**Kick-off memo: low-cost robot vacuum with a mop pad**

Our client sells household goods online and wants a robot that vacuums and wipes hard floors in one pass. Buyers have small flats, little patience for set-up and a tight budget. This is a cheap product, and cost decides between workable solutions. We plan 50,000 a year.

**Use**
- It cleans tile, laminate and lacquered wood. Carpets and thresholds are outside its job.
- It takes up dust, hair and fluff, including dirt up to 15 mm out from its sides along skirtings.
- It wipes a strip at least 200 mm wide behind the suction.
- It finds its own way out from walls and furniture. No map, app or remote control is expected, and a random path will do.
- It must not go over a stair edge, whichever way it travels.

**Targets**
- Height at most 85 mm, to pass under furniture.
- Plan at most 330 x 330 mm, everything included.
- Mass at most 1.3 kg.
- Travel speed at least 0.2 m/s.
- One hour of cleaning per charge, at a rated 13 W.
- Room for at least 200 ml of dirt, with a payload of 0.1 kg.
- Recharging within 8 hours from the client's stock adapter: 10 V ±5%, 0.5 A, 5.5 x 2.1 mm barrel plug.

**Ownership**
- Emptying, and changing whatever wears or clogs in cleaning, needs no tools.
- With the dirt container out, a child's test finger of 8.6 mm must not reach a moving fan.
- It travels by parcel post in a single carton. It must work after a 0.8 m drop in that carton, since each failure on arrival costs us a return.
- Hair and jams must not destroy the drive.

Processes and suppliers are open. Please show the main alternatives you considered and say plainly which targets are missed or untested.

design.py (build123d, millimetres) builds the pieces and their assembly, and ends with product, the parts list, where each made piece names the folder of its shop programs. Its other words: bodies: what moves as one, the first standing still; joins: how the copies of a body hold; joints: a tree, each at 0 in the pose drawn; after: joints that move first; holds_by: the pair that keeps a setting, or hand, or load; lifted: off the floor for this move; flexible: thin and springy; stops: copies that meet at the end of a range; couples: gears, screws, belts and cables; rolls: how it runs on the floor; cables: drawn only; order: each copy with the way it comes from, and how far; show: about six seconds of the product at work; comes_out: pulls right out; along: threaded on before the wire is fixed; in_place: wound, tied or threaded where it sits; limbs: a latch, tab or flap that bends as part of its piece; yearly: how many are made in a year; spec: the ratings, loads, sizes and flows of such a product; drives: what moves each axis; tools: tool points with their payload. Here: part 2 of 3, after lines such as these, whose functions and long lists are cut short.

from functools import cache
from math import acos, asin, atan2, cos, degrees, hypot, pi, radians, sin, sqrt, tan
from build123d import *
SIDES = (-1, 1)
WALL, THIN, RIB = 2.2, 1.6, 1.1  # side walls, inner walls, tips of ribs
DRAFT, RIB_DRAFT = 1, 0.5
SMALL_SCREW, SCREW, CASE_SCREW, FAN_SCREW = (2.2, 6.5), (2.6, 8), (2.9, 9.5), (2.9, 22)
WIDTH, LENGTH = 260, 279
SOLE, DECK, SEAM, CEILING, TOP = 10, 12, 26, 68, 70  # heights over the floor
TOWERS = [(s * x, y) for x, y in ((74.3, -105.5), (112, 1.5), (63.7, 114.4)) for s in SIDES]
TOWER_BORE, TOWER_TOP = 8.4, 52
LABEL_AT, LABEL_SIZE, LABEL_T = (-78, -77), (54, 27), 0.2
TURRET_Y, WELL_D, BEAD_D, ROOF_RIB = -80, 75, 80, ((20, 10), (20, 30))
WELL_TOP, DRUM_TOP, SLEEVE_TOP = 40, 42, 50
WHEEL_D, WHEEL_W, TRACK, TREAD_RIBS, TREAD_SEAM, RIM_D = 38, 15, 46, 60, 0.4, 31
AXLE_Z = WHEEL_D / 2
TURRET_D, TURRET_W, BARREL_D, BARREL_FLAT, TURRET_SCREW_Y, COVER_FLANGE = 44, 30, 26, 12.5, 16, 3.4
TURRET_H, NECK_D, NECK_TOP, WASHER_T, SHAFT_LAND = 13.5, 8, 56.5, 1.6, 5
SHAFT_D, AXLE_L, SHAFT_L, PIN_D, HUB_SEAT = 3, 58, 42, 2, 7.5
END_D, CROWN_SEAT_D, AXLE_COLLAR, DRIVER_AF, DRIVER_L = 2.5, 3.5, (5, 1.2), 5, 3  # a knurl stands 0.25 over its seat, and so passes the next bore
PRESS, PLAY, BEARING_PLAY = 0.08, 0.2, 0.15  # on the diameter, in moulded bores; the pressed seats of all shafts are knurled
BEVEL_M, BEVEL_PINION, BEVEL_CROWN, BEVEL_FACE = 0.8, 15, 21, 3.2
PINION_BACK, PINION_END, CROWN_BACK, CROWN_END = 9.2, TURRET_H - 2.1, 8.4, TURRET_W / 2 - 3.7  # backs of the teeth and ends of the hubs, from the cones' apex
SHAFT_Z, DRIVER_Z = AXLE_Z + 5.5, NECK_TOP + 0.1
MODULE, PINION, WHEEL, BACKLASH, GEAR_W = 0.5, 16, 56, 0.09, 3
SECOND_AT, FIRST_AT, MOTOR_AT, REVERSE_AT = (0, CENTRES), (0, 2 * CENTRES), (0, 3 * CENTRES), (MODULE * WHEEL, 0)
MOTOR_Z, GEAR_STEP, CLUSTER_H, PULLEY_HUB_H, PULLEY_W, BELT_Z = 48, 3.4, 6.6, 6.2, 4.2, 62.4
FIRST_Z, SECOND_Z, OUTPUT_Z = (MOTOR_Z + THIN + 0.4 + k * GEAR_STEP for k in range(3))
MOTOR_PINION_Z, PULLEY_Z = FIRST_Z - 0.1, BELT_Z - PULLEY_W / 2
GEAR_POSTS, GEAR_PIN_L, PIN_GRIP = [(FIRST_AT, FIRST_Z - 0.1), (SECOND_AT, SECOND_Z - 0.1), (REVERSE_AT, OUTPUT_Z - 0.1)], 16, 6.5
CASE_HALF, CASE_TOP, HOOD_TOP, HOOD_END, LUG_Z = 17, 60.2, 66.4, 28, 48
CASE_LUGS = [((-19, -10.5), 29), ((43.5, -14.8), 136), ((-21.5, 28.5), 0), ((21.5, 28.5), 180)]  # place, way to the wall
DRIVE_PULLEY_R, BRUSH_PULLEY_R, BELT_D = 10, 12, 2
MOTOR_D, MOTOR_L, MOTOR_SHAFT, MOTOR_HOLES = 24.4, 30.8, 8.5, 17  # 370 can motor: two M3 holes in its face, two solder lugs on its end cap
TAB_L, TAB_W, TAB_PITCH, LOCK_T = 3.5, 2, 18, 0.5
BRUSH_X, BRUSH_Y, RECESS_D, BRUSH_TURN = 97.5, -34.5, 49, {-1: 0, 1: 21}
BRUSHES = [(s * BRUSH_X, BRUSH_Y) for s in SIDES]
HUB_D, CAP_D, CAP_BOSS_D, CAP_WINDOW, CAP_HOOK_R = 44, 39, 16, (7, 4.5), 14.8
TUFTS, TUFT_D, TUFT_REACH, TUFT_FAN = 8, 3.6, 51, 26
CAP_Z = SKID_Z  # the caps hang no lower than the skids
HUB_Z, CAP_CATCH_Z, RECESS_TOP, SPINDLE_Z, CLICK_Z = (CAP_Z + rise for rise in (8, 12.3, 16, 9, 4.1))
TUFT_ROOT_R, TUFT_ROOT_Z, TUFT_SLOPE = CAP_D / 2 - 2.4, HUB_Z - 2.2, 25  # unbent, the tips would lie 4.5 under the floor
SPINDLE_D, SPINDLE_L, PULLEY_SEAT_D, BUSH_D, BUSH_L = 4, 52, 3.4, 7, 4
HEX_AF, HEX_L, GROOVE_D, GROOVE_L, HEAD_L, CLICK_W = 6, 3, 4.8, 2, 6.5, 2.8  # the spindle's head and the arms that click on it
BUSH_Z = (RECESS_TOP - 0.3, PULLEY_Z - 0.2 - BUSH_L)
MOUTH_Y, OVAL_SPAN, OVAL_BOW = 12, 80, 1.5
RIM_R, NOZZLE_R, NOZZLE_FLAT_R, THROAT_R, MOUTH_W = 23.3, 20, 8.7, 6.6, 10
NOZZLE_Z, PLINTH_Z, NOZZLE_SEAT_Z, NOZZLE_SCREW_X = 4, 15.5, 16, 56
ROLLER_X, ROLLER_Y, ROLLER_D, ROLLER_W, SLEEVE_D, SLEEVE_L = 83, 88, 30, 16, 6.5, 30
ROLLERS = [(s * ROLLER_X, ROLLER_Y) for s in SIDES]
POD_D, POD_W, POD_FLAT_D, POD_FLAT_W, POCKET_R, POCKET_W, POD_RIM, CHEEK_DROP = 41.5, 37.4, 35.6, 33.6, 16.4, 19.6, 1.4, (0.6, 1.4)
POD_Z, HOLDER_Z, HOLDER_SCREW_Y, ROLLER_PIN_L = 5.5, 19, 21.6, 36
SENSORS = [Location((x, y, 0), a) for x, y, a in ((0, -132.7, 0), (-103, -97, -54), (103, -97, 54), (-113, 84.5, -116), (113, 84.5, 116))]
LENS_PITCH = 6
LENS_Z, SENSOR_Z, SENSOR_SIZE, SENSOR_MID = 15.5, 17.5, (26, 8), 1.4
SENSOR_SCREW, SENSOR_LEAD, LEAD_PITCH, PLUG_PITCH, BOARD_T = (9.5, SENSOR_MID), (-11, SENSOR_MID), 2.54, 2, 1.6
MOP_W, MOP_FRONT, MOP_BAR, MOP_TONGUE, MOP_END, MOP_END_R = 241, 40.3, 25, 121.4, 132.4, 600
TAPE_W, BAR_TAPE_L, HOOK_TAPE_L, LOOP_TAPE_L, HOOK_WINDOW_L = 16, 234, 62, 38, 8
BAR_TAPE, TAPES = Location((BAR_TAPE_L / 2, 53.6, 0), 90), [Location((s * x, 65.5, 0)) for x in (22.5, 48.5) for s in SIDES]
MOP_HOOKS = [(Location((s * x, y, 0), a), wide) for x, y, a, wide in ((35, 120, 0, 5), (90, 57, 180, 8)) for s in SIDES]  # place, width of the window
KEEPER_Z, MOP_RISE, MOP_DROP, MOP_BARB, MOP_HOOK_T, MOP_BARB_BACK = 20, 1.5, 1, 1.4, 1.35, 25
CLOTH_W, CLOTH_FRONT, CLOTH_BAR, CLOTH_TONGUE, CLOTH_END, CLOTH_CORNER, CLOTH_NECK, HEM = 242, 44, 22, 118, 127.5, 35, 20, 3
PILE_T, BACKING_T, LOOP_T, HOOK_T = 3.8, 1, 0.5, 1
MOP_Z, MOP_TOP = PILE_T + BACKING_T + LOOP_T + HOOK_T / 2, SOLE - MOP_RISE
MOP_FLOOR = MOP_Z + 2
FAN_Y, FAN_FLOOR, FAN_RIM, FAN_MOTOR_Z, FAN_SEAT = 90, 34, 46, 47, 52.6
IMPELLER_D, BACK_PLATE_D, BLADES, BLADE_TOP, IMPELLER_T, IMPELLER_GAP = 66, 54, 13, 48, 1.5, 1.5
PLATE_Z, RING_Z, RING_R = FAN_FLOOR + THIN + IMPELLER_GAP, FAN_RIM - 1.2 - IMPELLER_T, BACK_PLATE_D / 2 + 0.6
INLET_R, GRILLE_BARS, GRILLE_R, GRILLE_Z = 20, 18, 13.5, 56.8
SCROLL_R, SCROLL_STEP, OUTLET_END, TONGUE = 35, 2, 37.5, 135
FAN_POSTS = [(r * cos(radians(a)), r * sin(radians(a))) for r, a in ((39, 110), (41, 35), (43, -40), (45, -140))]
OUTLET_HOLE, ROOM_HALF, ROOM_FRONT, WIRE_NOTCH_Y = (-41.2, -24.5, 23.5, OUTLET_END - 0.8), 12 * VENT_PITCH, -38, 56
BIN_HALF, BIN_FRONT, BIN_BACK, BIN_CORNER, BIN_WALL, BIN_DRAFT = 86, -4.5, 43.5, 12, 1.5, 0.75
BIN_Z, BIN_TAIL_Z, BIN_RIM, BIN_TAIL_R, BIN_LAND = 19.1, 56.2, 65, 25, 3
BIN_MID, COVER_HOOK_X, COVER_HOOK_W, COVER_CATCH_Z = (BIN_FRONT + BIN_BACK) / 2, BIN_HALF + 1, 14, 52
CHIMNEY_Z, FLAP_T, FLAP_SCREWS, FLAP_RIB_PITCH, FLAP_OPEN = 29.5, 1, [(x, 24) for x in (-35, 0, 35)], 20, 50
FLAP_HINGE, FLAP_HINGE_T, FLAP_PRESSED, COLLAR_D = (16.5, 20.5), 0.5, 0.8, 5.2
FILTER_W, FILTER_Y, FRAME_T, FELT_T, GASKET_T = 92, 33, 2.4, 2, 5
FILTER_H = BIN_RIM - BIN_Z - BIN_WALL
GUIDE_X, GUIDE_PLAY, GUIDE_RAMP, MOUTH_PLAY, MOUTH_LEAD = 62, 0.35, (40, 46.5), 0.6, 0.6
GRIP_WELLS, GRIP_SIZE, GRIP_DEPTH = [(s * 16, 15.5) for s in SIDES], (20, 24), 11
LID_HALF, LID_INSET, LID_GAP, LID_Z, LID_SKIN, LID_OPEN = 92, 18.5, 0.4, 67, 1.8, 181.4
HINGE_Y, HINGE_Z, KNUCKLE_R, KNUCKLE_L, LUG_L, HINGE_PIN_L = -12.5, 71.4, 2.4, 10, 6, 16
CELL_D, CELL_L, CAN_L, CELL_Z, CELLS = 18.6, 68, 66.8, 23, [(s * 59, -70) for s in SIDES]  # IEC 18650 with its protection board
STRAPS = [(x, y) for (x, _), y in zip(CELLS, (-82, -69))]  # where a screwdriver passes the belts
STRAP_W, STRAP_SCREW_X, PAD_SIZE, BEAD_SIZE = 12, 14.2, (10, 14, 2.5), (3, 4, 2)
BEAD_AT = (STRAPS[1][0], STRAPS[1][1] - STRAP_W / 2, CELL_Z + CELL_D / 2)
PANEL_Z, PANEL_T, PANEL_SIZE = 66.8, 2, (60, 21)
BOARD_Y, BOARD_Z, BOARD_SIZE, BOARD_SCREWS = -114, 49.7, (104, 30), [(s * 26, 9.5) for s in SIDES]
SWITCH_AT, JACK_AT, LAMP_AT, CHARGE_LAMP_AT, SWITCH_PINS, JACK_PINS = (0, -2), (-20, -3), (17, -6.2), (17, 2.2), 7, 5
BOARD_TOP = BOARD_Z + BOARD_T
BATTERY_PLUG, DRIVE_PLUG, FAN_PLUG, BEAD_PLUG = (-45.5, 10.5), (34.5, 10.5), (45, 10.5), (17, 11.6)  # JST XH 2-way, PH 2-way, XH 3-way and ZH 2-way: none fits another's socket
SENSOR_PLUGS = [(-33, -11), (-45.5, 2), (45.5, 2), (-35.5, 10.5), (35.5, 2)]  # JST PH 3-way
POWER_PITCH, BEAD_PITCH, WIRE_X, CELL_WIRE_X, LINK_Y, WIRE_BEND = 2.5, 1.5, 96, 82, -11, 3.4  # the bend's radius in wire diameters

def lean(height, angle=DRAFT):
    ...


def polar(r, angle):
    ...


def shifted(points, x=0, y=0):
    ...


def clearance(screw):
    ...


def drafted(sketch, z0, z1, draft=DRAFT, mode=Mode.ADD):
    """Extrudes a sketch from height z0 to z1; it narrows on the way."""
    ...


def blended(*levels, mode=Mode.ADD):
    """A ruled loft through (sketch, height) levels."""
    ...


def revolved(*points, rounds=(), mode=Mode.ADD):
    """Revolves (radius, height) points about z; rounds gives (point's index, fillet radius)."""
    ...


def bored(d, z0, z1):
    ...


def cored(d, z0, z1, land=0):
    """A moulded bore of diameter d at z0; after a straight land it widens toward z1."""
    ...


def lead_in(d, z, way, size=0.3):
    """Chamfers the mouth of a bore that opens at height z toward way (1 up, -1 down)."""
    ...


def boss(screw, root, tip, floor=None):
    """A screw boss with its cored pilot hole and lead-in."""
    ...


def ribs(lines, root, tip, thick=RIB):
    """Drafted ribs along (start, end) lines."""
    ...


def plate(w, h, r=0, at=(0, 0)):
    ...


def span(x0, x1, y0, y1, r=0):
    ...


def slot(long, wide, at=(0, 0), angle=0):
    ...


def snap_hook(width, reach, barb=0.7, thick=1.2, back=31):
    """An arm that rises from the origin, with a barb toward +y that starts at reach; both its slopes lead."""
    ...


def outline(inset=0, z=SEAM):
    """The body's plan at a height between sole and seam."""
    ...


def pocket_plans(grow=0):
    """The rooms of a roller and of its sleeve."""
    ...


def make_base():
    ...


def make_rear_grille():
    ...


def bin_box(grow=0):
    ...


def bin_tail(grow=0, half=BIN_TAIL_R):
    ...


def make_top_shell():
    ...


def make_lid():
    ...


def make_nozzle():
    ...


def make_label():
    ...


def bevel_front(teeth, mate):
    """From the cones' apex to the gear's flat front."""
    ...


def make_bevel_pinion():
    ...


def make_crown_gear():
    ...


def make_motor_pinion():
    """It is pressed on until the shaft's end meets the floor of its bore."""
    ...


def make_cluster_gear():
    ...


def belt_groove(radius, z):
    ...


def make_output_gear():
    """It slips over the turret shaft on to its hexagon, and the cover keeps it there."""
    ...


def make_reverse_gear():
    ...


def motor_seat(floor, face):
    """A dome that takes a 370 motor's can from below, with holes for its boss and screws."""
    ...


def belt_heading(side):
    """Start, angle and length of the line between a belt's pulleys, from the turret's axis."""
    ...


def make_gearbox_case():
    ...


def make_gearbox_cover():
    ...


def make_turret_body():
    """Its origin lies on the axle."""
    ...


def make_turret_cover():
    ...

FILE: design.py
def stepped(*steps):
    """The (radius, height) outline of a shaft with chamfered ends, from its (diameter, end) steps."""
    starts = [0, *(end for _, end in steps)]
    points = [(d / 2, z) for (d, end), start in zip(steps, starts) for z in (start, end)]
    (first, _), (last, length) = points[0], points[-1]
    return [(0, 0), (first - 0.3, 0), (first, 0.3), *points[1:-1], (last, length - 0.3), (last - 0.3, length), (0, length)]


def axle_outline():
    middle, end, front = AXLE_L / 2, HUB_SEAT + 0.3, AXLE_L / 2 - bevel_front(BEVEL_CROWN, BEVEL_PINION)
    return stepped((END_D, end), (SHAFT_D, middle - CROWN_END), (CROWN_SEAT_D, front), (AXLE_COLLAR[0], front + AXLE_COLLAR[1]),
                   (CROWN_SEAT_D, middle + CROWN_END), (SHAFT_D, AXLE_L - end), (END_D, AXLE_L))


@cache
def make_axle():
    """Knurled on its ends for the wheels, and beside the collar on which the crown gear stops; the steps between run in the turret."""
    with BuildPart() as axle:
        revolved(*axle_outline())
    return axle.part


def shaft_outline():
    return stepped((END_D, AXLE_Z + PINION_END - SHAFT_Z), (SHAFT_D, SHAFT_L))


@cache
def make_turret_shaft():
    """The pinion is pressed on its knurled end up to the shoulder; the hexagon takes the output gear's torque and hangs the shaft on the neck."""
    low = DRIVER_Z - SHAFT_Z
    with BuildPart() as shaft:
        with BuildSketch(Plane.XY.offset(low)):
            RegularPolygon(DRIVER_AF / 2, 6, major_radius=False)
        extrude(amount=DRIVER_L)
        revolved(*shaft_outline())
    return shaft.part


def rim_profile():
    """The hub's rim, crowned a little to key the tyre."""
    half = WHEEL_W / 2
    return (RIM_D / 2 - 0.3, -half), (RIM_D / 2, 0), (RIM_D / 2 - 0.3, half)


@cache
def make_wheel_hub():
    half, inner = WHEEL_W / 2, RIM_D / 2 - 1.8
    with BuildPart() as hub:
        revolved((0, -half - 0.2), (3.2, -half - 0.2), (3.4, -0.8), (inner - 0.2, -0.8), (inner, -half), *rim_profile(), (inner, half), (inner - 0.2, 0.8), (3.4, 0.8), (3.2, half), (0, half))
        for s in SIDES:
            ribs([(polar(3, a), polar(inner + 0.3, a)) for a in range(0, 360, 60)], s * 0.8, s * (half - 1.5), 1)
        depth = (AXLE_L - TRACK) / 2
        bored(END_D - PRESS, depth - HUB_SEAT, depth)
        cored(SHAFT_D + 0.2, depth - HUB_SEAT, -half - 0.2)
        lead_in(END_D - PRESS, depth - HUB_SEAT, -1)
        lead_in(SHAFT_D + 0.3, -half - 0.2, -1)
    return hub.part


@cache
def make_tyre():
    half, r = WHEEL_W / 2, WHEEL_D / 2
    with BuildPart() as tyre:
        with BuildSketch(Plane.XZ):
            with BuildLine():
                Polyline((r - 1, -half), *rim_profile(), (r - 1, half))
                ThreePointArc((r - 1, half), (r, 0), (r - 1, -half))
            make_face()
        revolve(axis=Axis.Z)
        with BuildPart(mode=Mode.PRIVATE) as groove:
            with BuildSketch(Plane.XZ):
                with BuildLine():
                    Polyline((r - 1.6, -half - 0.2), (r + 1, -half - 0.2), (r + 1, half + 0.2), (r - 1.6, half + 0.2))
                    ThreePointArc((r - 1.6, half + 0.2), (r - 0.6, 0), (r - 1.6, -half - 0.2))
                make_face()
            extrude(amount=0.35, both=True)
        with PolarLocations(0, TREAD_RIBS, 180 / TREAD_RIBS):
            add(groove.part, mode=Mode.SUBTRACT)
        revolved((r - TREAD_SEAM / 2, 0), (r + TREAD_SEAM / 2, -TREAD_SEAM), (r + TREAD_SEAM / 2, TREAD_SEAM), mode=Mode.SUBTRACT)
    return tyre.part


# ---------------------------------------------------------------- side brushes

@cache
def make_brush_pulley():
    r, wide, hub = BRUSH_PULLEY_R, PULLEY_W, SPINDLE_Z + SPINDLE_L - PULLEY_Z
    with BuildPart() as pulley:
        revolved((0, 0), (3.8, 0), (3.9, 0.4), (r - 2.6, 0.4), (r - 2.5, 0), (r + 1, 0), (r + 1, wide), (r - 2.5, wide), (r - 2.6, 2), (3.9, 2), (3.7, hub), (0, hub))
        belt_groove(r, wide / 2)
        bored(PULLEY_SEAT_D - PRESS, 0, hub)
        lead_in(PULLEY_SEAT_D - PRESS, 0, -1, 0.1)
    return pulley.part


def spindle_shank():
    seat, end = PULLEY_Z - SPINDLE_Z, PULLEY_SEAT_D / 2
    return (SPINDLE_D / 2, HEAD_L), (SPINDLE_D / 2, seat), (end, seat), (end, SPINDLE_L - 0.4), (end - 0.4, SPINDLE_L), (0, SPINDLE_L)


@cache
def make_brush_spindle():
    """Its knurled end is thinner than the bushes' bore; the pulley stops on the shoulder, which sets the end float."""
    with BuildPart() as spindle:
        with BuildSketch():
            RegularPolygon(HEX_AF / 2, 6, major_radius=False)
        extrude(amount=HEX_L)
        revolved((0, 0), (HEX_AF / 2 - 0.2, 0), (HEX_AF / 2 + 0.5, 0.5), (HEX_AF / 2 + 0.5, HEX_L), (0, HEX_L), mode=Mode.INTERSECT)
        collar = HEX_AF / 2 - 0.05
        revolved((0, HEX_L), (GROOVE_D / 2, HEX_L), (GROOVE_D / 2, HEX_L + GROOVE_L), (collar, HEX_L + GROOVE_L), (collar, HEAD_L), *spindle_shank())
    return spindle.part


def cap_hooks():
    return [Rot(0, 0, a + 180 / TUFTS) * Location((CAP_HOOK_R, 0, 0), 90) for a in range(-45, 315, 90)]


def tuft_z(r):
    """The height of a clamped tuft's axis at that radius."""
    return TUFT_ROOT_Z - lean(r - TUFT_ROOT_R, TUFT_SLOPE)


def tuft_wedge(r0, r1, level, width):
    """What lies between the sloping top of a tuft and a level."""
    with BuildPart() as wedge:
        with BuildSketch(Plane.XZ):
            Polygon((r0, level), (r0, tuft_z(r0) + TUFT_D / 2), (r1, tuft_z(r1) + TUFT_D / 2), (r1, level), align=None)
        extrude(amount=width / 2, both=True)
    return wedge.part


@cache
def make_brush_hub():
    r, top, skirt, rim = HUB_D / 2, HUB_Z + THIN, HUB_Z - 4, RECESS_TOP - 2.5
    with BuildPart() as hub:
        revolved((0, HUB_Z), (r - 1.7, HUB_Z), (r - 1.6, skirt), (r - 0.2, skirt), (r, top), (r - 0.1, rim), (r - 1.5, rim), (r - 1.6, top), (5.1, top), (5, RECESS_TOP - 0.8), (0, RECESS_TOP - 0.8))
        # hexagon socket in which two arms click into the spindle's groove
        arm = (HEX_AF + PLAY) / 2
        drafted(plate(9, 13.8, 3), HUB_Z, CLICK_Z - 1.2)
        with BuildSketch(Plane.XY.offset(SPINDLE_Z)):
            RegularPolygon(arm, 6, major_radius=False)
        extrude(amount=HEAD_L, mode=Mode.SUBTRACT)
        lead_in(HEX_AF + 0.6, RECESS_TOP - 0.8, 1, 0.5)
        drafted(plate(CLICK_W + 2.2, 11.4), RECESS_TOP, CLICK_Z, mode=Mode.SUBTRACT)
        drafted(plate(CLICK_W, 2 * arm), CLICK_Z - 1.2, CLICK_Z, 0, Mode.SUBTRACT)
        with Locations(*[Location((0, s * arm, CLICK_Z), 90 + s * 90) for s in SIDES]):
            add(snap_hook(CLICK_W, SPINDLE_Z + HEX_L + 0.05 - CLICK_Z, 0.5, 1.15))
        # sloping notches and pads hold the tufts down in the cap's seats
        with PolarLocations(0, TUFTS):
            add(tuft_wedge(TUFT_ROOT_R + 0.7, r - 1, HUB_Z, TUFT_D - 0.4))
            add(tuft_wedge(r - 2.2, r + 0.5, skirt - 1, TUFT_D + 1.6), mode=Mode.SUBTRACT)
        # stops behind the tufts' roots, and collars on which the cap's hooks catch
        with PolarLocations(TUFT_ROOT_R - 0.65, TUFTS):
            drafted(span(-1.3, 0, -1.8, 1.8), HUB_Z, HUB_Z - TUFT_D + 0.2, RIB_DRAFT)
        with Locations(*cap_hooks()):
            drafted(span(-4.6, 4.6, -3.6, 1.8, 0.8), top, CAP_CATCH_Z)
            drafted(span(-3.2, 3.2, -2.1, 0.3), HUB_Z, CAP_CATCH_Z, mode=Mode.SUBTRACT)
    return hub.part


@cache
def tuft_seat():
    start = TUFT_ROOT_R + 0.6
    with BuildPart() as seat:
        with BuildSketch(Plane.YZ.offset(start)), Locations((0, tuft_z(start) + TUFT_D / 2)):
            SlotCenterToCenter(TUFT_D, TUFT_D, rotation=90)
        extrude(amount=2.6, dir=(1, 0, -lean(1, TUFT_SLOPE)))
    return seat.part


@cache
def make_brush_cap():
    r, centre, floor = CAP_D / 2, CAP_BOSS_D / 2, CAP_Z + 2.9
    face = [(0, 0.6), (2.8, 0.6), (3, 0), (4.2, 0), (4.3, 0.4), (5.4, 0.4), (5.5, 0), (centre - 0.2, 0), (centre, 1), (r - 0.1, 1.7)]
    inside = [(r - 1.6, 3.1), (centre - 1.4, 2.4), (centre - 1.7, 1.9), (0, 1.9)]
    with BuildPart() as cap:
        revolved(*shifted(face, y=CAP_Z), (r, HUB_Z), (r - 1.5, HUB_Z), *shifted(inside, y=CAP_Z), rounds=((7, 0.6), (9, 0.6)))
        with Locations(*cap_hooks()):
            with Locations((0, 0, floor - 0.5)):
                add(snap_hook(6, CAP_CATCH_Z - floor + 0.45))
            drafted(span(-CAP_WINDOW[0] / 2, CAP_WINDOW[0] / 2, 0, CAP_WINDOW[1]), CAP_Z + 0.5, floor + 0.3, 0, Mode.SUBTRACT)
        with PolarLocations(0, TUFTS):
            add(tuft_seat(), mode=Mode.SUBTRACT)
    return cap.part


@cache
def make_tuft():
    """Nylon bristles with a melted root."""
    start, count, r, drop = HUB_D / 2 - 0.6, 12, 0.3, lean(1, TUFT_SLOPE)
    with BuildPart() as tuft:
        with Locations((TUFT_ROOT_R, 0, TUFT_ROOT_Z)):
            Box(1.2, TUFT_D + 1.4, 2 * (HUB_Z - TUFT_ROOT_Z))
        with BuildSketch(Plane.YZ.offset(TUFT_ROOT_R)), Locations((0, TUFT_ROOT_Z)):
            Circle(TUFT_D / 2)
        extrude(amount=(start + 0.8 - TUFT_ROOT_R) / cos(radians(TUFT_SLOPE)), dir=(1, 0, -drop))
        bristles = []
        for k in range(count):
            root, turn = Vector(start, (k // 3 - 1.5) * 0.74, tuft_z(start) + (k % 3 - 1) * 0.8), TUFT_FAN * (k / (count - 1) - 0.5)
            way, tip = Vector(*polar(1, turn), -drop), Vector(*shifted([polar(TUFT_REACH - start - k % 2, turn)], start, root.Y)[0], r)
            bristles.append(Solid.sweep(Face(Wire.make_circle(r, Plane(root, z_dir=way))), Edge.make_tangent_arc(root, way, tip)))
        add(bristles)
    return tuft.part


# ---------------------------------------------------------------- rear rollers

@cache
def make_roller():
    r, half, sleeve, end = ROLLER_D / 2, ROLLER_W / 2, SLEEVE_D / 2, SLEEVE_L / 2
    with BuildPart() as roller:
        with BuildSketch(Plane.XZ) as profile:
            with BuildLine():
                Polyline((r - 1.7, half), (r - 3.6, half), (r - 3.8, 0.9), (sleeve + 0.15, 0.9), (sleeve, end), (1.75, end), (1.6, 0))
                mirror(about=Plane.XZ)
                ThreePointArc((r - 1.7, half), (r, 0), (r - 1.7, -half))
            make_face()
            fillet([v for v in profile.vertices() if abs(v.X - r + 1.7) < 0.01], 1)
        revolve(axis=Axis.Z)
    return roller.part


@cache
def make_roller_holder():
    axis = ROLLER_D / 2
    with BuildPart() as holder:
        with Locations((0, 0, axis)):
            Sphere(POCKET_R + THIN)
        drafted(plate(POCKET_W + 2 * THIN, 2 * POD_D), HOLDER_Z, 2 * HOLDER_Z, mode=Mode.INTERSECT)
        with BuildSketch() as flange:
            add(pocket_plans(THIN))
            RectangleRounded(ROLLER_PIN_L + 3.4, SHAFT_D + 3.2, 1)
            RectangleRounded(9, 2 * HOLDER_SCREW_Y + 6, 1.5)
        drafted(flange.sketch, HOLDER_Z, HOLDER_Z + THIN, 0)
        # gussets lead the floor's push from the feet into the dome, and from there to the screws
        blended((plate(ROLLER_PIN_L + 3, THIN), HOLDER_Z + THIN), (plate(POCKET_W + 2, THIN - 0.2), HOLDER_Z + 11))
        with GridLocations(7.2, 0, 2, 1):
            blended((plate(RIB + 0.2, 2 * HOLDER_SCREW_Y + 4), HOLDER_Z + THIN), (plate(RIB, 2 * POCKET_R - 10), HOLDER_Z + 8))
        with BuildPart(mode=Mode.SUBTRACT):
            with Locations((0, 0, axis)):
                Sphere(POCKET_R)
            drafted(plate(POCKET_W, 2 * POD_D), HOLDER_Z, 2 * HOLDER_Z, mode=Mode.INTERSECT)
        with GridLocations(ROLLER_PIN_L - 2.2, 0, 2, 1):
            drafted(plate(2.2, SHAFT_D - 0.1), HOLDER_Z, axis + SHAFT_D / 2)
        with GridLocations(0, 2 * HOLDER_SCREW_Y, 1, 2):
            bored(clearance(SMALL_SCREW), HOLDER_Z, HOLDER_Z + THIN)
    return holder.part


# ---------------------------------------------------------------- fan

def scroll_plan(grow=0):
    """A four-centre spiral that opens clockwise into an outlet toward +y."""
    c, r, end = SCROLL_STEP / 2, SCROLL_R + grow, OUTLET_END + grow
    reach = r + 3 * SCROLL_STEP + c
    cheek = c + SCROLL_R * cos(radians(TONGUE)) + grow
    with BuildSketch() as s:
        with BuildLine():
            first = 180 - degrees(acos((c - cheek) / r))
            tongue = CenterArc((c, c), r, first, 90 - first) @ 0
            for k, centre in enumerate(((c, -c), (-c, -c), (-c, c)), 1):
                CenterArc(centre, r + k * SCROLL_STEP, 180 - 90 * k, -90)
            Polyline((-reach, c), (-reach, end), (cheek, end), tongue)
        make_face()
    return s.sketch


@cache
def make_fan_casing():
    """Its floor roofs the exhaust room, and the outlet leads down through it."""
    floor = FAN_FLOOR + THIN
    with BuildPart() as casing:
        with BuildSketch() as roof:
            add(Pos(0, -FAN_Y) * outline(WALL + 0.8))
            add(span(-ROOM_HALF - 1, ROOM_HALF + 1, ROOM_FRONT - 1, LENGTH, 2), mode=Mode.INTERSECT)
            add(scroll_plan(THIN + 0.2))
        drafted(roof.sketch, FAN_FLOOR, floor, 0)
        blended((scroll_plan(THIN + 0.2), floor), (scroll_plan(THIN), FAN_RIM))
        with Locations(*FAN_POSTS):
            revolved((0, floor), (3.5, floor), (3.3, FAN_RIM), (0, FAN_RIM))
        blended((scroll_plan(), floor), (scroll_plan(0.2), FAN_RIM), mode=Mode.SUBTRACT)
        drafted(span(*OUTLET_HOLE, 1), FAN_FLOOR, floor, 0, Mode.SUBTRACT)
        with Locations(*FAN_POSTS):
            revolved((0, FAN_FLOOR), (1.55, FAN_FLOOR), (1.7, FAN_RIM), (0, FAN_RIM), mode=Mode.SUBTRACT)
        motor_seat(FAN_FLOOR, FAN_MOTOR_Z)
    return casing.part


def inlet_outline(inset=0):
    """The fan cover's seat for the gasket, and its cone over the impeller's hub."""
    return shifted([(INLET_R - 0.4, FAN_SEAT), (GRILLE_R, GRILLE_Z), (3.5, GRILLE_Z + 2.3)], -inset / 4, -inset) + [(0, GRILLE_Z + 2.3 - inset)]


@cache
def make_fan_cover():
    edge, seat = RING_R + 1.6, BIN_TAIL_R + 0.5
    with BuildPart() as cover:
        with BuildSketch() as flange:
            add(scroll_plan(THIN + 0.2))
            with Locations(*FAN_POSTS):
                Circle(3.5)
        drafted(flange.sketch, FAN_RIM, FAN_RIM + THIN, 0)
        revolved((0, FAN_RIM + THIN), (edge + 0.8, FAN_RIM + THIN), (seat, FAN_SEAT), *inlet_outline())
        revolved((0, FAN_RIM), (edge, FAN_RIM), (seat - 0.8, FAN_SEAT - THIN), *inlet_outline(THIN), mode=Mode.SUBTRACT)
        # inlet grille, too fine for a child's finger
        with BuildSketch() as openings:
            Circle(INLET_R - 1)
            Circle(GRILLE_R + 0.2, mode=Mode.SUBTRACT)
            with PolarLocations(INLET_R, GRILLE_BARS):
                Rectangle(INLET_R, 1.2, mode=Mode.SUBTRACT)
        drafted(openings.sketch, FAN_SEAT - THIN, GRILLE_Z, 0, Mode.SUBTRACT)
        with Locations(*FAN_POSTS):
            bored(clearance(FAN_SCREW), FAN_RIM, FAN_RIM + THIN)
    return cover.part


def impeller_eye():
    """What lies inside the cone from the back plate's edge to the ring's bore."""
    return (0, PLATE_Z), (BACK_PLATE_D / 2 - 0.05, PLATE_Z), (BACK_PLATE_D / 2, PLATE_Z + IMPELLER_T), (RING_R, RING_Z), (RING_R + 0.05, RING_Z + IMPELLER_T)


@cache
def make_impeller():
    """Backward-curved blades, for clockwise running, stand on a back plate and are tied at their tips by a ring, so that speed doesn't tip them.
    A bell clears the motor's seat; the hub is pressed on until the shaft's end meets the floor of its bore."""
    r, plate_top, ring_top, end = IMPELLER_D / 2, PLATE_Z + IMPELLER_T, RING_Z + IMPELLER_T, FAN_MOTOR_Z + MOTOR_SHAFT
    bell = [(0, 2.6), (2.5, 2.6), (2.7, 5.9), (11.6, 5.6), (15, 2.4)], [(16.4, 3), (12.2, 7), (2.7, 7.4), (2.5, MOTOR_SHAFT + 1.2), (0, MOTOR_SHAFT + 1.2)]
    with BuildSketch() as blade:
        with BuildLine():
            ThreePointArc(polar(INLET_R - 0.5, 0), polar(26.5, 15), polar(r + 1, 34))
            offset(amount=0.75)
        make_face()
    with BuildPart() as impeller:
        with PolarLocations(0, BLADES):
            drafted(blade.sketch, PLATE_Z + 1, BLADE_TOP)
        revolved(*impeller_eye(), (BIN_TAIL_R, BLADE_TOP - 0.2), (0, BLADE_TOP - 0.2), mode=Mode.INTERSECT)
        with BuildPart():
            with PolarLocations(0, BLADES):
                drafted(blade.sketch, ring_top - 0.5, PLATE_Z)
            revolved(*impeller_eye()[2:], (r - 0.1, ring_top), (r - 0.3, plate_top), mode=Mode.INTERSECT)
        revolved(*impeller_eye()[3:], (r, ring_top), (r - 0.05, RING_Z))
        revolved(*shifted(bell[0], y=FAN_MOTOR_Z), (15.2, PLATE_Z), *impeller_eye()[1:3], (16.6, plate_top), *shifted(bell[1], y=FAN_MOTOR_Z))
        cored(PIN_D - 0.06, end, FAN_MOTOR_Z + 2.6, 3)
        lead_in(PIN_D, FAN_MOTOR_Z + 2.6, -1)
    return impeller.part


@cache
def make_fan_gasket():
    with BuildPart() as gasket:
        with BuildSketch():
            Circle(BIN_TAIL_R)
            Circle(INLET_R, mode=Mode.SUBTRACT)
        extrude(amount=GASKET_T)
    return gasket.part


@cache
def make_mouth_gasket():
    with BuildPart() as gasket:
        with BuildSketch():
            SlotCenterToCenter(OVAL_SPAN, MOUTH_W + 10)
            SlotCenterToCenter(OVAL_SPAN, MOUTH_W + 2 * (MOUTH_PLAY + MOUTH_LEAD), mode=Mode.SUBTRACT)
        extrude(amount=GASKET_T)
    return gasket.part


# ---------------------------------------------------------------- dust bin

def mouth_plan(grow=0):
    return slot(OVAL_SPAN + MOUTH_W + 2 * grow, MOUTH_W + 2 * grow, (0, MOUTH_Y))


@cache
def make_dust_bin():
    floor, land, guide, felt = BIN_Z + BIN_WALL, BIN_RIM - BIN_LAND, FILTER_W / 2 + 1.1, FILTER_Y - FELT_T
    with BuildPart() as box:
        for plan, bottom in ((bin_box, BIN_Z), (bin_tail, BIN_TAIL_Z)):
            drafted(plan(), land, BIN_RIM, 0)
            drafted(plan(), land, bottom, BIN_DRAFT)
        with Locations((0, BIN_MID)), GridLocations(2 * BIN_HALF - 0.2, 0, 2, 1):
            drafted(plate(2, COVER_HOOK_W + 2), BIN_RIM, COVER_CATCH_Z, RIB_DRAFT)
        for plan, bottom in ((bin_box, BIN_Z), (bin_tail, BIN_TAIL_Z)):
            drafted(plan(-BIN_WALL), BIN_RIM, bottom + BIN_WALL, BIN_DRAFT, Mode.SUBTRACT)
        with Locations((0, FAN_Y)):
            bored(2 * INLET_R, BIN_TAIL_Z, BIN_TAIL_Z + BIN_WALL)
        # mouth with a lead-in below the floor, chimney above it
        blended((mouth_plan(-0.4), NOZZLE_Z + 0.8), (mouth_plan(), NOZZLE_Z + 2), (mouth_plan(0.15), BIN_Z))
        drafted(mouth_plan(0.15), floor, CHIMNEY_Z, 0.6)
        drafted(mouth_plan(-1.2), NOZZLE_Z, CHIMNEY_Z, 0.6, Mode.SUBTRACT)
        ribs([(FLAP_SCREWS[0], FLAP_SCREWS[-1])], floor, CHIMNEY_Z)
        with Locations(*FLAP_SCREWS):
            boss(SCREW, floor, CHIMNEY_Z)
        # guides of the filter
        back = BIN_BACK - 1.6
        ribs([line for s in SIDES for line in (((s * guide, felt - 1.6), (s * guide, back + 0.4)), ((s * (guide - 4), felt - 1.05), (s * guide, felt - 1.05)),
                                               ((s * (guide - 11), FILTER_Y + FRAME_T + 0.5), (s * (guide - 11), back + 0.4)))], floor, BIN_RIM)
    return box.part


def cover_hooks():
    return [Location((s * COVER_HOOK_X, BIN_MID, BIN_RIM), s * 90) * Rot(0, 180, 0) for s in SIDES]


@cache
def make_bin_cover():
    with BuildPart() as cover:
        drafted(bin_box(THIN) + bin_tail(THIN), BIN_RIM - BIN_LAND + 0.2, BIN_RIM + BIN_WALL)
        drafted(bin_box(PLAY) + bin_tail(PLAY), BIN_RIM - BIN_LAND, BIN_RIM, 0, Mode.SUBTRACT)
        # two wells for finger and thumb, by which the bin is lifted
        with Locations(*GRIP_WELLS):
            drafted(plate(*[size + 2 * BIN_WALL for size in GRIP_SIZE], 4 + BIN_WALL), BIN_RIM, BIN_RIM - GRIP_DEPTH)
            drafted(plate(*GRIP_SIZE, 4), BIN_RIM + BIN_WALL, BIN_RIM + BIN_WALL - GRIP_DEPTH, mode=Mode.SUBTRACT)
        # a hook at each end snaps under a pad of the bin
        with Locations(*cover_hooks()):
            drafted(plate(COVER_HOOK_W + 8, 3), 0, -BIN_WALL, 0)
            drafted(plate(COVER_HOOK_W + 3.2, 3), 0, BIN_LAND, 0, Mode.SUBTRACT)
            add(snap_hook(COVER_HOOK_W, BIN_RIM - COVER_CATCH_Z + 0.05, 0.8, 1.4))
            drafted(span(-COVER_HOOK_W / 2, COVER_HOOK_W / 2, 0, 1.1), 0, -BIN_WALL, 0, Mode.SUBTRACT)
    return cover.part


@cache
def make_inlet_flap():
    half = OVAL_SPAN / 2 + 6
    with BuildPart() as flap:
        with BuildSketch():
            add(span(-half, half, MOUTH_Y - 6, FLAP_SCREWS[0][1] + 4.5, 4))
            with Locations(*FLAP_SCREWS):
                Circle((COLLAR_D + PLAY) / 2, mode=Mode.SUBTRACT)
        extrude(amount=FLAP_T)
        # a thin band is its hinge: 150 Pa lift it
        drafted(span(-half - 1, half + 1, *FLAP_HINGE), FLAP_T, FLAP_HINGE_T, 0, Mode.SUBTRACT)
        with Locations((0, MOUTH_Y)), GridLocations(FLAP_RIB_PITCH, 0, 4, 1):
            drafted(plate(1.2, MOUTH_W - 3.6), 0, -1)
    return flap.part


@cache
def make_flap_strip():
    """Its collars seat on the bosses when the flap is squeezed by a fifth."""
    with BuildPart() as strip:
        drafted(plate(OVAL_SPAN + 4, 7, 2, FLAP_SCREWS[1]), 0, THIN, 0)
        with Locations(*FLAP_SCREWS):
            revolved((0, 0), (COLLAR_D / 2, 0), (COLLAR_D / 2, -FLAP_PRESSED), (0, -FLAP_PRESSED))
            bored(clearance(SCREW), -FLAP_PRESSED, THIN)
    return strip.part


@cache
def make_filter_frame():
    with BuildPart() as frame:
        with BuildSketch():
            RectangleRounded(FILTER_W, FILTER_H - 2 * PLAY, 0.6)
            with GridLocations((FILTER_W - 4) / 5, (FILTER_H - 4) / 2, 5, 2):
                RectangleRounded((FILTER_W - 4) / 5 - 2, (FILTER_H - 4) / 2 - 2, 1, mode=Mode.SUBTRACT)
        extrude(amount=FRAME_T)
    return frame.part


@cache
def make_filter_felt():
    """Larger than its slot, so that its edges seal on guides, floor and cover."""
    with BuildPart() as felt:
        with BuildSketch():
            RectangleRounded(FILTER_W + 1.8, FILTER_H + 0.8, 0.6)
        extrude(amount=FELT_T)
    return felt.part


# ---------------------------------------------------------------- mop

def mop_plan(inset=0):
    with BuildSketch() as s:
        add(span(inset - MOP_TONGUE / 2, MOP_TONGUE / 2 - inset, MOP_FRONT + inset, LENGTH))
        with Locations((0, MOP_END - MOP_END_R)):
            Circle(MOP_END_R - inset, mode=Mode.INTERSECT)
        add(span(inset - MOP_W / 2, MOP_W / 2 - inset, MOP_FRONT + inset, MOP_FRONT + MOP_BAR - inset))
        fillet(s.vertices(), 2.4 - inset)
    return s.sketch


@cache
def make_mop_plate():
    with BuildPart() as mop:
        blended((mop_plan(0.5), MOP_Z), (mop_plan(0.1), MOP_Z + 0.6), (mop_plan(), MOP_TOP))
        drafted(mop_plan(THIN), MOP_FLOOR, MOP_TOP, 0, Mode.SUBTRACT)
        for places, length in (([BAR_TAPE], BAR_TAPE_L), (TAPES, HOOK_TAPE_L)):
            with Locations(*places):
                drafted(plate(TAPE_W + 0.8, length + 0.6, 0.5, (0, length / 2)), MOP_Z, MOP_Z + HOOK_T / 2, 0, Mode.SUBTRACT)
        ribs([((x, MOP_FRONT + 1), (x, MOP_END - 1.4)) for x in (-22, 22)] + [((1 - MOP_TONGUE / 2, MOP_FRONT + MOP_BAR + 3), (MOP_TONGUE / 2 - 1, MOP_FRONT + MOP_BAR + 3))], MOP_FLOOR, MOP_TOP, 1.3)
        # the front hooks are wider, since the cloth is peeled from the bar's ends
        for place, wide in MOP_HOOKS:
            with Locations(place):
                with Locations((0, 0, MOP_FLOOR)):
                    add(snap_hook(wide - 0.2, KEEPER_Z + MOP_DROP - 0.17 - MOP_FLOOR, MOP_BARB, MOP_HOOK_T, MOP_BARB_BACK))
                drafted(span(-wide / 2, wide / 2, 0, HOOK_WINDOW_L), MOP_Z, MOP_FLOOR, 0, Mode.SUBTRACT)
    return mop.part


@cache
def make_tape(length, thick):
    """A length of hook or loop tape along +y."""
    with BuildPart() as tape:
        Box(TAPE_W, length, thick, align=(Align.CENTER, Align.MIN, Align.MIN))
    return tape.part


def cloth_plan(inset=0):
    bar, half = CLOTH_FRONT + CLOTH_BAR - inset, CLOTH_TONGUE / 2 - inset
    with BuildSketch() as s:
        add(span(inset - CLOTH_W / 2, CLOTH_W / 2 - inset, CLOTH_FRONT + inset, bar, 2))
        add(span(-half, half, CLOTH_FRONT + inset, CLOTH_END - inset))
        fillet(s.vertices().group_by(Axis.Y)[-1], CLOTH_CORNER - inset)
        fillet([v for v in s.vertices() if abs(abs(v.X) - half) + abs(v.Y - bar) < 0.01], CLOTH_NECK + inset)
    return s.sketch


@cache
def make_cloth_backing():
    with BuildPart() as backing:
        extrude(cloth_plan(), BACKING_T, dir=(0, 0, 1))
    return backing.part


@cache
def make_cloth_pile():
    """The microfibre pile stops short of the overlocked hem."""
    with BuildPart() as pile:
        extrude(cloth_plan(HEM), PILE_T, dir=(0, 0, 1))
    return pile.part


# ---------------------------------------------------------------- electrics

@cache
def make_cell_strap():
    """It clamps the cell on a foam pad; a notch in its edge takes the thermistor."""
    r = CELL_D / 2
    with BuildPart() as strap:
        Cylinder(r + THIN, STRAP_W, rotation=(90, 0, 0))
        drafted(plate(3 * CELL_D, STRAP_W - 0.1), 0, CELL_D, mode=Mode.INTERSECT)
        drafted(plate(2 * STRAP_SCREW_X + 7, STRAP_W, 3), 0, 2)
        Cylinder(r, 2 * STRAP_W, rotation=(90, 0, 0), mode=Mode.SUBTRACT)
        drafted(plate(BEAD_SIZE[0] + PLAY, BEAD_SIZE[1] + PLAY, 0, (0, -STRAP_W / 2)), r / 2, CELL_D, 0, Mode.SUBTRACT)
        with GridLocations(2 * STRAP_SCREW_X, 0, 2, 1):
            bored(clearance(SCREW), 0, 2)
    return strap.part


@cache
def make_cell_pad():
    with BuildPart() as pad:
        drafted(plate(*PAD_SIZE[:2], 1), 0, PAD_SIZE[2], 0)
    return pad.part


def pin_pair(at, pitch):
    return [(at[0] + s * pitch / 2, at[1]) for s in SIDES]


@cache
def make_main_board():
    with BuildPart() as board:
        with BuildSketch():
            RectangleRounded(*BOARD_SIZE, 2)
            for places, d in ((BOARD_SCREWS, 2.9), (pin_pair(SWITCH_AT, SWITCH_PINS) + pin_pair(JACK_AT, JACK_PINS), 1.4), (pin_pair(LAMP_AT, LEAD_PITCH) + pin_pair(CHARGE_LAMP_AT, LEAD_PITCH), 0.9)):
                with Locations(*places):
                    Circle(d / 2, mode=Mode.SUBTRACT)
            for places, ways, pitch, d in (([BATTERY_PLUG], 2, POWER_PITCH, 1), ([FAN_PLUG], 3, POWER_PITCH, 0.95), ([DRIVE_PLUG], 2, PLUG_PITCH, 0.75),
                                           ([BEAD_PLUG], 2, BEAD_PITCH, 0.73), (SENSOR_PLUGS, 3, PLUG_PITCH, 0.75)):
                with Locations(*places), GridLocations(pitch, 0, ways, 1):
                    Circle(d / 2, mode=Mode.SUBTRACT)
        extrude(amount=BOARD_T)
    return board.part


@cache
def make_sensor_board():
    with BuildPart() as board:
        with BuildSketch():
            add(plate(*SENSOR_SIZE, 1, (0, SENSOR_MID)))
            with Locations(SENSOR_SCREW):
                Circle(clearance(SMALL_SCREW) / 2, mode=Mode.SUBTRACT)
            with GridLocations(LENS_PITCH, 0, 2, 1), GridLocations(LEAD_PITCH, 0, 2, 1):
                Circle(0.45, mode=Mode.SUBTRACT)
            with Locations(SENSOR_LEAD), GridLocations(0, PLUG_PITCH, 1, 3):
                Circle(0.4, mode=Mode.SUBTRACT)
        extrude(amount=BOARD_T)
    return board.part


# ---------------------------------------------------------------- bought parts

def leads(pitch, d, length, count=2):
    with GridLocations(pitch, 0, count, 1):
        Cylinder(d / 2, length, align=(Align.CENTER, Align.CENTER, Align.MAX))


@cache
def make_screw(d, length, tip=0.8):
    """A pan head with a cross recess; tip is the length of its point in diameters."""
    head, high = 0.95 * d, 0.82 * d
    with BuildPart() as screw:
        revolved((0, -length), (d * (0.5 - tip / 2), -length), (d / 2, tip * d - length), (d / 2, 0), (head, 0), (head, 0.55 * high), (0.62 * d, high), (0, high), rounds=((5, 0.3 * d),))
        with PolarLocations(0, 2, 0, 180):
            blended((plate(0.4 * d, 0.2 * d), 0.3 * high), (plate(1.05 * d, 0.24 * d), high), mode=Mode.SUBTRACT)
    return screw.part

@cache
def make_dowel(d, length):
    with BuildPart() as pin:
        Cylinder(d / 2, length, align=(Align.CENTER, Align.CENTER, Align.MIN))
        chamfer(pin.edges().filter_by(GeomType.CIRCLE), d / 10)
    return pin.part


@cache
def make_ring(bore, outside, length):
    with BuildPart() as ring:
        revolved((bore / 2, 0), (outside / 2, 0), (outside / 2, length), (bore / 2, length))
    return ring.part


@cache
def make_e_clip():
    with BuildPart() as clip:
        with BuildSketch():
            Circle(6)
            Circle(3, mode=Mode.SUBTRACT)
            Polygon((0, -2.63), (2, -2.63), (7, -4), (7, 4), (2, 2.63), (0, 2.63), align=None, mode=Mode.SUBTRACT)
        extrude(amount=0.7)
    return clip.part


@cache
def make_motor_can():
    r = MOTOR_D / 2
    with BuildPart() as can:
        revolved((1.03, -MOTOR_L - 1.8), (3.2, -MOTOR_L - 1.8), (3.2, -MOTOR_L), (r, -MOTOR_L), (r, 0), (3.2, 0), (3.2, 1.5), (1.03, 1.5), rounds=((3, 0.5), (4, 1)))
        with GridLocations(MOTOR_HOLES, 0, 2, 1):
            bored(3, -3.5, 0)
        with Locations((0, 0, -MOTOR_L)), GridLocations(0, TAB_PITCH, 1, 2):
            Box(TAB_W, 0.5, TAB_L, align=(Align.CENTER, Align.CENTER, Align.MAX))
    return can.part


@cache
def make_motor_rotor():
    with BuildPart() as rotor:
        revolved((0, -MOTOR_L - 1), (PIN_D / 2, -MOTOR_L - 1), (PIN_D / 2, MOTOR_SHAFT - 0.2), (PIN_D / 2 - 0.2, MOTOR_SHAFT), (0, MOTOR_SHAFT))
    return rotor.part


@cache
def make_belt(side):
    """As stretched by 15%; its origin is the axis of the driving pulley, and the brush lies along +x."""
    distance, small, large = belt_heading(side)[2], DRIVE_PULLEY_R, BRUSH_PULLEY_R
    angle = 90 + degrees(asin((large - small) / distance))
    near, far = ([shifted([polar(r, s * angle)], x)[0] for s in SIDES] for r, x in ((small, 0), (large, distance)))
    with BuildPart() as belt:
        with BuildLine() as path:
            run = Line(near[0], far[0])
            ThreePointArc(far[0], (distance + large, 0), far[1])
            Line(far[1], near[1])
            ThreePointArc(near[1], (-small, 0), near[0])
        with BuildSketch(Plane(run @ 0, z_dir=run % 0)):
            Circle(BELT_D / 2)
        sweep(path=path.wire())
    return belt.part


@cache
def make_cell():
    r = CELL_D / 2
    with BuildPart() as cell:
        revolved((0, 0), (r - 0.4, 0), (r, 0.5), (r, CAN_L - 0.5), (r - 0.4, CAN_L), (3.3, CAN_L), (3.3, CELL_L), (0, CELL_L))
    return cell.part


@cache
def make_thermistor():
    with BuildPart() as bead:
        drafted(plate(*BEAD_SIZE[:2], 0.6), 0, BEAD_SIZE[2], 0)
    return bead.part


@cache
def make_lens():
    """A 3 mm leaded emitter or receiver."""
    with BuildPart() as lens:
        revolved((0, 0), (1.9, 0), (1.9, 1), (1.5, 1), (1.5, 5.2), (0, 5.2), rounds=((4, 1.45),))
        leads(LEAD_PITCH, 0.5, 4.4)
    return lens.part


@cache
def make_lamp():
    with BuildPart() as lamp:
        revolved((0, 0), (2.5, 0), (2.5, 7.5), (2.9, 7.5), (2.9, 8.5), (2.5, 8.5), (2.5, 16.3), (0, 16.3), rounds=((6, 2.45),))
        leads(LEAD_PITCH, 0.6, 3)
    return lamp.part


@cache
def make_jack():
    """Takes a 5.5 x 2.1 barrel plug."""
    with BuildPart() as jack:
        drafted(plate(10, 10, 1), 0, PANEL_Z - PANEL_T - BOARD_TOP - 0.5, 0)
        revolved((0, 0), (4.2, 0), (4.2, PANEL_Z - BOARD_TOP), (0, PANEL_Z - BOARD_TOP))
        revolved((1, 5.5), (3, 5.5), (3, 16), (0, 16), (0, 14), (1, 13.4), mode=Mode.SUBTRACT)
        leads(JACK_PINS, 1.1, 3.4)
    return jack.part


def socket_plan(ways, pitch, inset=0):
    """The plan of a JST ZH (pitch 1.5), PH (2) or XH (2.5) header; inside it, that of the plug with its key."""
    with BuildSketch() as s:
        add(plate((ways + 1) * pitch - 0.1 - 2 * inset, 2.3 * pitch - 2 * inset, 0, (0, -0.5)))
        add(span(-0.6, 0.6, 0, 1.15 * pitch - 0.5))
    return s.sketch


@cache
def make_socket(ways, pitch):
    with BuildPart() as socket:
        drafted(socket_plan(ways, pitch), 0, 2 * pitch + 2, 0)
        drafted(socket_plan(ways, pitch, 0.5), 1.8, 2 * pitch + 2, 0, Mode.SUBTRACT)
        leads(pitch, 0.5, 3.4, ways)
    return socket.part


@cache
def make_plug(ways, pitch):
    with BuildPart() as plug:
        drafted(socket_plan(ways, pitch, 0.5), 1.8, 2 * pitch + 2.5, 0)
        drafted(socket_plan(ways, pitch), 2 * pitch + 2.5, 4 * pitch, 0)
        with GridLocations(pitch, 0, ways, 1):
            drafted(plate(pitch - 0.5, pitch + 0.3), 3 * pitch, 4 * pitch, 0, Mode.SUBTRACT)
    return plug.part


@cache
def make_switch_body():
    high = PANEL_Z - PANEL_T - BOARD_TOP
    with BuildPart() as body:
        drafted(plate(19, 12.7, 0.5), 0, high, 0)
        drafted(plate(21, 15, 1), high, high + 2, 0)
        drafted(plate(16.6, 10.2), high - 5, high + 2, 0, Mode.SUBTRACT)
        with Locations((0, 0, high)):
            Cylinder(1.05, 12, rotation=(90, 0, 0), mode=Mode.SUBTRACT)
        leads(SWITCH_PINS, 1.1, 3.4)
    return body.part


@cache
def make_switch_rocker():
    with BuildPart() as rocker:
        with BuildSketch(Plane.XZ):
            with BuildLine():
                Polyline((7.2, 2.4), (7.4, -1), (0, -2.4), (-7.6, -1), (-6.2, 5))
                ThreePointArc((-6.2, 5), (0, 2.9), (7.2, 2.4))
            make_face()
        extrude(amount=4.9, both=True)
        Cylinder(1, 11.8, rotation=(90, 0, 0))
    return rocker.part


# ---------------------------------------------------------------- places

def at(xy, z=0, turn=0):
    return Location((*xy, z), turn)


DOWN, ALONG_X, ALONG_Y = Rot(180, 0, 0), Rot(0, 90, 0), Rot(-90, 0, 0)
TURRET, FAN, MOUTH, BOARD = at((0, TURRET_Y)), at((0, FAN_Y)), at((0, MOUTH_Y)), at((0, BOARD_Y))
AXLE = TURRET * Pos(0, 0, AXLE_Z)
WHEELS = [AXLE * Pos(s * TRACK / 2, 0, 0) * Rot(0, s * 90, 0) for s in SIDES]
HUBS = [at(xy, 0, BRUSH_TURN[s]) for s, xy in zip(SIDES, BRUSHES)]
DRIVE_MOTOR, FAN_MOTOR = TURRET * at(MOTOR_AT, MOTOR_Z), FAN * at((0, 0), FAN_MOTOR_Z)
FILTER = Location((0, FILTER_Y, BIN_RIM - FILTER_H / 2)) * ALONG_Y
BELTS = {s: TURRET * at(belt_heading(s)[0], BELT_Z, belt_heading(s)[1]) for s in SIDES}

if __name__ == "__main__":
    small_screw, screw, case_screw, fan_screw = (make_screw(*size) for size in (SMALL_SCREW, SCREW, CASE_SCREW, FAN_SCREW))
    motor_screw, lens = make_screw(3, 5, 0.12), make_lens()
    assembly = Compound(children=[
        Location() * make_base(),  # Base-1
        Location() * make_top_shell(),  # Top shell-1
        Location() * make_rear_grille(),  # Rear grille-1
        Location() * make_lid(),  # Lid-1
        *[Pos(s * (LID_HALF + LID_GAP + LUG_L - HINGE_PIN_L / 2) - HINGE_PIN_L / 2, HINGE_Y, HINGE_Z) * ALONG_X * make_dowel(PIN_D, HINGE_PIN_L) for s in SIDES],  # Hinge pin
        *[at(xy, TOWER_TOP - 2) * DOWN * case_screw for xy in TOWERS],  # Case screw
        MOUTH * make_nozzle(),  # Nozzle-1
        *[MOUTH * at((s * NOZZLE_SCREW_X, 0), NOZZLE_SEAT_Z) * small_screw for s in SIDES],  # Nozzle screw
        at(LABEL_AT, SOLE - LABEL_T) * make_label(),  # Label-1
        AXLE * make_turret_body(),  # Turret body-1
        AXLE * make_turret_cover(),  # Turret cover-1
        *[AXLE * Pos(0, s * TURRET_SCREW_Y, -2) * DOWN * screw for s in SIDES],  # Turret screw
        AXLE * Pos(0, 0, TURRET_H) * make_ring(8.4, 16, WASHER_T),  # Thrust washer-1
        TURRET * Pos(0, 0, SLEEVE_TOP + 0.25) * make_e_clip(),  # Turret clip-1
        AXLE * Pos(-AXLE_L / 2, 0, 0) * ALONG_X * make_axle(),  # Axle-1
        AXLE * Rot(0, -90, 0) * Rot(0, 0, 180 / BEVEL_CROWN) * make_crown_gear(),  # Crown gear-1
        *[place * make_wheel_hub() for place in WHEELS],  # Wheel hub
        *[place * make_tyre() for place in WHEELS],  # Tyre
        TURRET * Pos(0, 0, SHAFT_Z) * make_turret_shaft(),  # Turret shaft-1
        AXLE * Rot(0, 0, 180) * make_bevel_pinion(),  # Bevel pinion-1
        TURRET * make_gearbox_case(),  # Gearbox case-1
        TURRET * make_gearbox_cover(),  # Gearbox cover-1
        *[TURRET * at(xy, LUG_Z + THIN) * small_screw for xy, _ in CASE_LUGS],  # Gearbox screw
        *[TURRET * at(xy, top - PIN_GRIP) * make_dowel(PIN_D, GEAR_PIN_L) for xy, top in GEAR_POSTS],  # Gear pin
        DRIVE_MOTOR * make_motor_can(),  # Drive motor-1
        DRIVE_MOTOR * make_motor_rotor(),  # Drive rotor-1
        TURRET * at(MOTOR_AT, MOTOR_PINION_Z) * make_motor_pinion(),  # Motor pinion-1
        *[TURRET * at(xy, z) * make_cluster_gear() for xy, z in ((FIRST_AT, FIRST_Z), (SECOND_AT, SECOND_Z))],  # Cluster gear
        TURRET * Pos(0, 0, OUTPUT_Z) * make_output_gear(),  # Output gear-1
        TURRET * at(REVERSE_AT, OUTPUT_Z, 180 / WHEEL) * make_reverse_gear(),  # Reverse gear-1
        BELTS[-1] * make_belt(-1),  # Long belt-1
        BELTS[1] * make_belt(1),  # Short belt-1
        *[at(xy, z) * make_ring(SPINDLE_D + 0.05, BUSH_D, BUSH_L) for xy in BRUSHES for z in BUSH_Z],  # Brush bush
        *[hub * Pos(0, 0, SPINDLE_Z) * make_brush_spindle() for hub in HUBS],  # Brush spindle
        *[hub * Pos(0, 0, PULLEY_Z) * make_brush_pulley() for hub in HUBS],  # Brush pulley
        *[hub * make_brush_hub() for hub in HUBS],  # Brush hub
        *[hub * make_brush_cap() for hub in HUBS],  # Brush cap
        *[hub * Rot(0, 0, k * 360 / TUFTS) * make_tuft() for hub in HUBS for k in range(TUFTS)],  # Bristle tuft
        *[at(xy, ROLLER_D / 2) * ALONG_X * make_roller() for xy in ROLLERS],  # Roller
        *[at(xy, ROLLER_D / 2) * Pos(-ROLLER_PIN_L / 2, 0, 0) * ALONG_X * make_dowel(SHAFT_D, ROLLER_PIN_L) for xy in ROLLERS],  # Roller pin
        *[at(xy) * make_roller_holder() for xy in ROLLERS],  # Roller holder
        *[at(xy) * Pos(0, s * HOLDER_SCREW_Y, HOLDER_Z + THIN) * small_screw for xy in ROLLERS for s in SIDES],  # Holder screw
        FAN * make_fan_casing(),  # Fan casing-1
        FAN * make_fan_cover(),  # Fan cover-1
        FAN * make_impeller(),  # Impeller-1
        FAN_MOTOR * make_motor_can(),  # Fan motor-1
        FAN_MOTOR * make_motor_rotor(),  # Fan rotor-1
        *[place * Pos(s * MOTOR_HOLES / 2, 0, THIN) * make_ring(3.2, 7, LOCK_T) for place in (DRIVE_MOTOR, FAN_MOTOR) for s in SIDES],  # Spring washer
        *[place * Pos(s * MOTOR_HOLES / 2, 0, THIN + LOCK_T) * motor_screw for place in (DRIVE_MOTOR, FAN_MOTOR) for s in SIDES],  # Motor screw
        *[FAN * at(xy, FAN_RIM + THIN) * fan_screw for xy in FAN_POSTS],  # Fan screw
        FAN * Pos(0, 0, FAN_SEAT) * make_fan_gasket(),  # Fan gasket-1
        MOUTH * Pos(0, 0, PLINTH_Z) * make_mouth_gasket(),  # Mouth gasket-1
        Location() * make_dust_bin(),  # Dust bin-1
        Location() * make_bin_cover(),  # Bin cover-1
        Pos(0, 0, CHIMNEY_Z) * make_inlet_flap(),  # Inlet flap-1
        Pos(0, 0, CHIMNEY_Z + FLAP_PRESSED) * make_flap_strip(),  # Flap strip-1
        *[at(xy, CHIMNEY_Z + FLAP_PRESSED + THIN) * screw for xy in FLAP_SCREWS],  # Flap screw
        FILTER * make_filter_frame(),  # Filter frame-1
        FILTER * Pos(0, 0, -FELT_T) * make_filter_felt(),  # Filter felt-1
        *[at(xy, CELL_Z, 90 + s * 90) * Pos(0, -CAN_L / 2, 0) * ALONG_Y * make_cell() for s, xy in zip(SIDES, CELLS)],  # Cell
        *[at(xy, DECK) * make_cell_pad() for xy in STRAPS],  # Cell pad
        *[at(xy, CELL_Z) * make_cell_strap() for xy in STRAPS],  # Cell strap
        *[at(xy, CELL_Z + 2) * Pos(s * STRAP_SCREW_X, 0, 0) * screw for xy in STRAPS for s in SIDES],  # Strap screw
        Location(BEAD_AT) * make_thermistor(),  # Thermistor-1
        BOARD * Pos(0, 0, BOARD_Z) * make_main_board(),  # Main board-1
        *[BOARD * at(xy, BOARD_TOP) * screw for xy in BOARD_SCREWS],  # Board screw
        BOARD * at(SWITCH_AT, BOARD_TOP) * make_switch_body(),  # Switch-1
        BOARD * at(SWITCH_AT, PANEL_Z - PANEL_T) * make_switch_rocker(),  # Switch rocker-1
        BOARD * at(JACK_AT, BOARD_TOP) * make_jack(),  # Charging jack-1
        BOARD * at(LAMP_AT, BOARD_TOP) * make_lamp(),  # Lamp-1
        BOARD * at(CHARGE_LAMP_AT, BOARD_TOP) * make_lamp(),  # Charge lamp-1
        BOARD * at(BATTERY_PLUG, BOARD_TOP, 180) * make_socket(2, POWER_PITCH),  # Battery socket-1
        BOARD * at(BATTERY_PLUG, BOARD_TOP, 180) * make_plug(2, POWER_PITCH),  # Battery plug-1
        BOARD * at(DRIVE_PLUG, BOARD_TOP) * make_socket(2, PLUG_PITCH),  # Motor socket-1
        BOARD * at(DRIVE_PLUG, BOARD_TOP) * make_plug(2, PLUG_PITCH),  # Motor plug-1
        BOARD * at(FAN_PLUG, BOARD_TOP) * make_socket(3, POWER_PITCH),  # Fan socket-1
        BOARD * at(FAN_PLUG, BOARD_TOP) * make_plug(3, POWER_PITCH),  # Fan plug-1
        BOARD * at(BEAD_PLUG, BOARD_TOP) * make_socket(2, BEAD_PITCH),  # Thermistor socket-1
        BOARD * at(BEAD_PLUG, BOARD_TOP) * make_plug(2, BEAD_PITCH),  # Thermistor plug-1
        *[BOARD * at(xy, BOARD_TOP) * make_socket(3, PLUG_PITCH) for xy in SENSOR_PLUGS],  # Sensor socket
        *[BOARD * at(xy, BOARD_TOP) * make_plug(3, PLUG_PITCH) for xy in SENSOR_PLUGS],  # Sensor plug
        *[place * Pos(0, 0, SENSOR_Z) * make_sensor_board() for place in SENSORS],  # Sensor board
        *[place * at(SENSOR_SCREW, SENSOR_Z + BOARD_T) * small_screw for place in SENSORS],  # Sensor screw
        *[place * Pos(-LENS_PITCH / 2, 0, LENS_Z) * DOWN * lens for place in SENSORS],  # IR emitter
        *[place * Pos(LENS_PITCH / 2, 0, LENS_Z) * DOWN * lens for place in SENSORS],  # IR receiver
        Location() * make_mop_plate(),  # Mop plate-1
        BAR_TAPE * Pos(0, 0, MOP_Z - HOOK_T / 2) * make_tape(BAR_TAPE_L, HOOK_T),  # Long hook tape-1
        BAR_TAPE * Pos(0, 0, PILE_T + BACKING_T) * make_tape(BAR_TAPE_L, LOOP_T),  # Long loop tape-1
        *[place * Pos(0, 0, MOP_Z - HOOK_T / 2) * make_tape(HOOK_TAPE_L, HOOK_T) for place in TAPES],  # Hook tape
        *[place * Pos(0, 0, PILE_T + BACKING_T) * make_tape(LOOP_TAPE_L, LOOP_T) for place in TAPES],  # Loop tape
        Pos(0, 0, PILE_T) * make_cloth_backing(),  # Cloth backing-1
        Location() * make_cloth_pile(),  # Cloth pile-1
    ])


# ---------------------------------------------------------------- product

def copies(name, count, first=1):
    return [f"{name}-{k}" for k in range(first, first + count)]


def made(material, finish, *names):
    return {name: {"folder": name.lower().replace(" ", "_"), "material": material, "finish": finish} for name in names}


def tapping(size, finish, *names):
    return {name: {"bought": f"TAPPING {size[0]}x{size[1]}", "finish": finish} for name in names}


def motor(can, rotor, rating):
    holes = [{"male": False, "d": 3, "pitch": 0.5, "from": [s * MOTOR_HOLES / 2, 0, 0], "to": [s * MOTOR_HOLES / 2, 0, -3.5]} for s in SIDES]
    name = f"brushed DC motor RK-370 with knurled shaft and varistor, {rating}"
    return {can: {"bought": name, "material": "mild steel S235", "finish": "zinc steel", "grams": 50, "threads": holes},
            rotor: {"bought": name, "material": "hardened shaft steel", "finish": "steel", "grams": 1}}


def hinge(name, on, point, axis, **more):
    return {"name": name, "type": "hinge", "on": on, "moves": name, "at": list(point), "axis": list(axis), **more}


def put(names, way=(0, 0, 1), travel=70):
    return {"put": [names] if isinstance(names, str) else names, "from": list(way), "travel": travel}
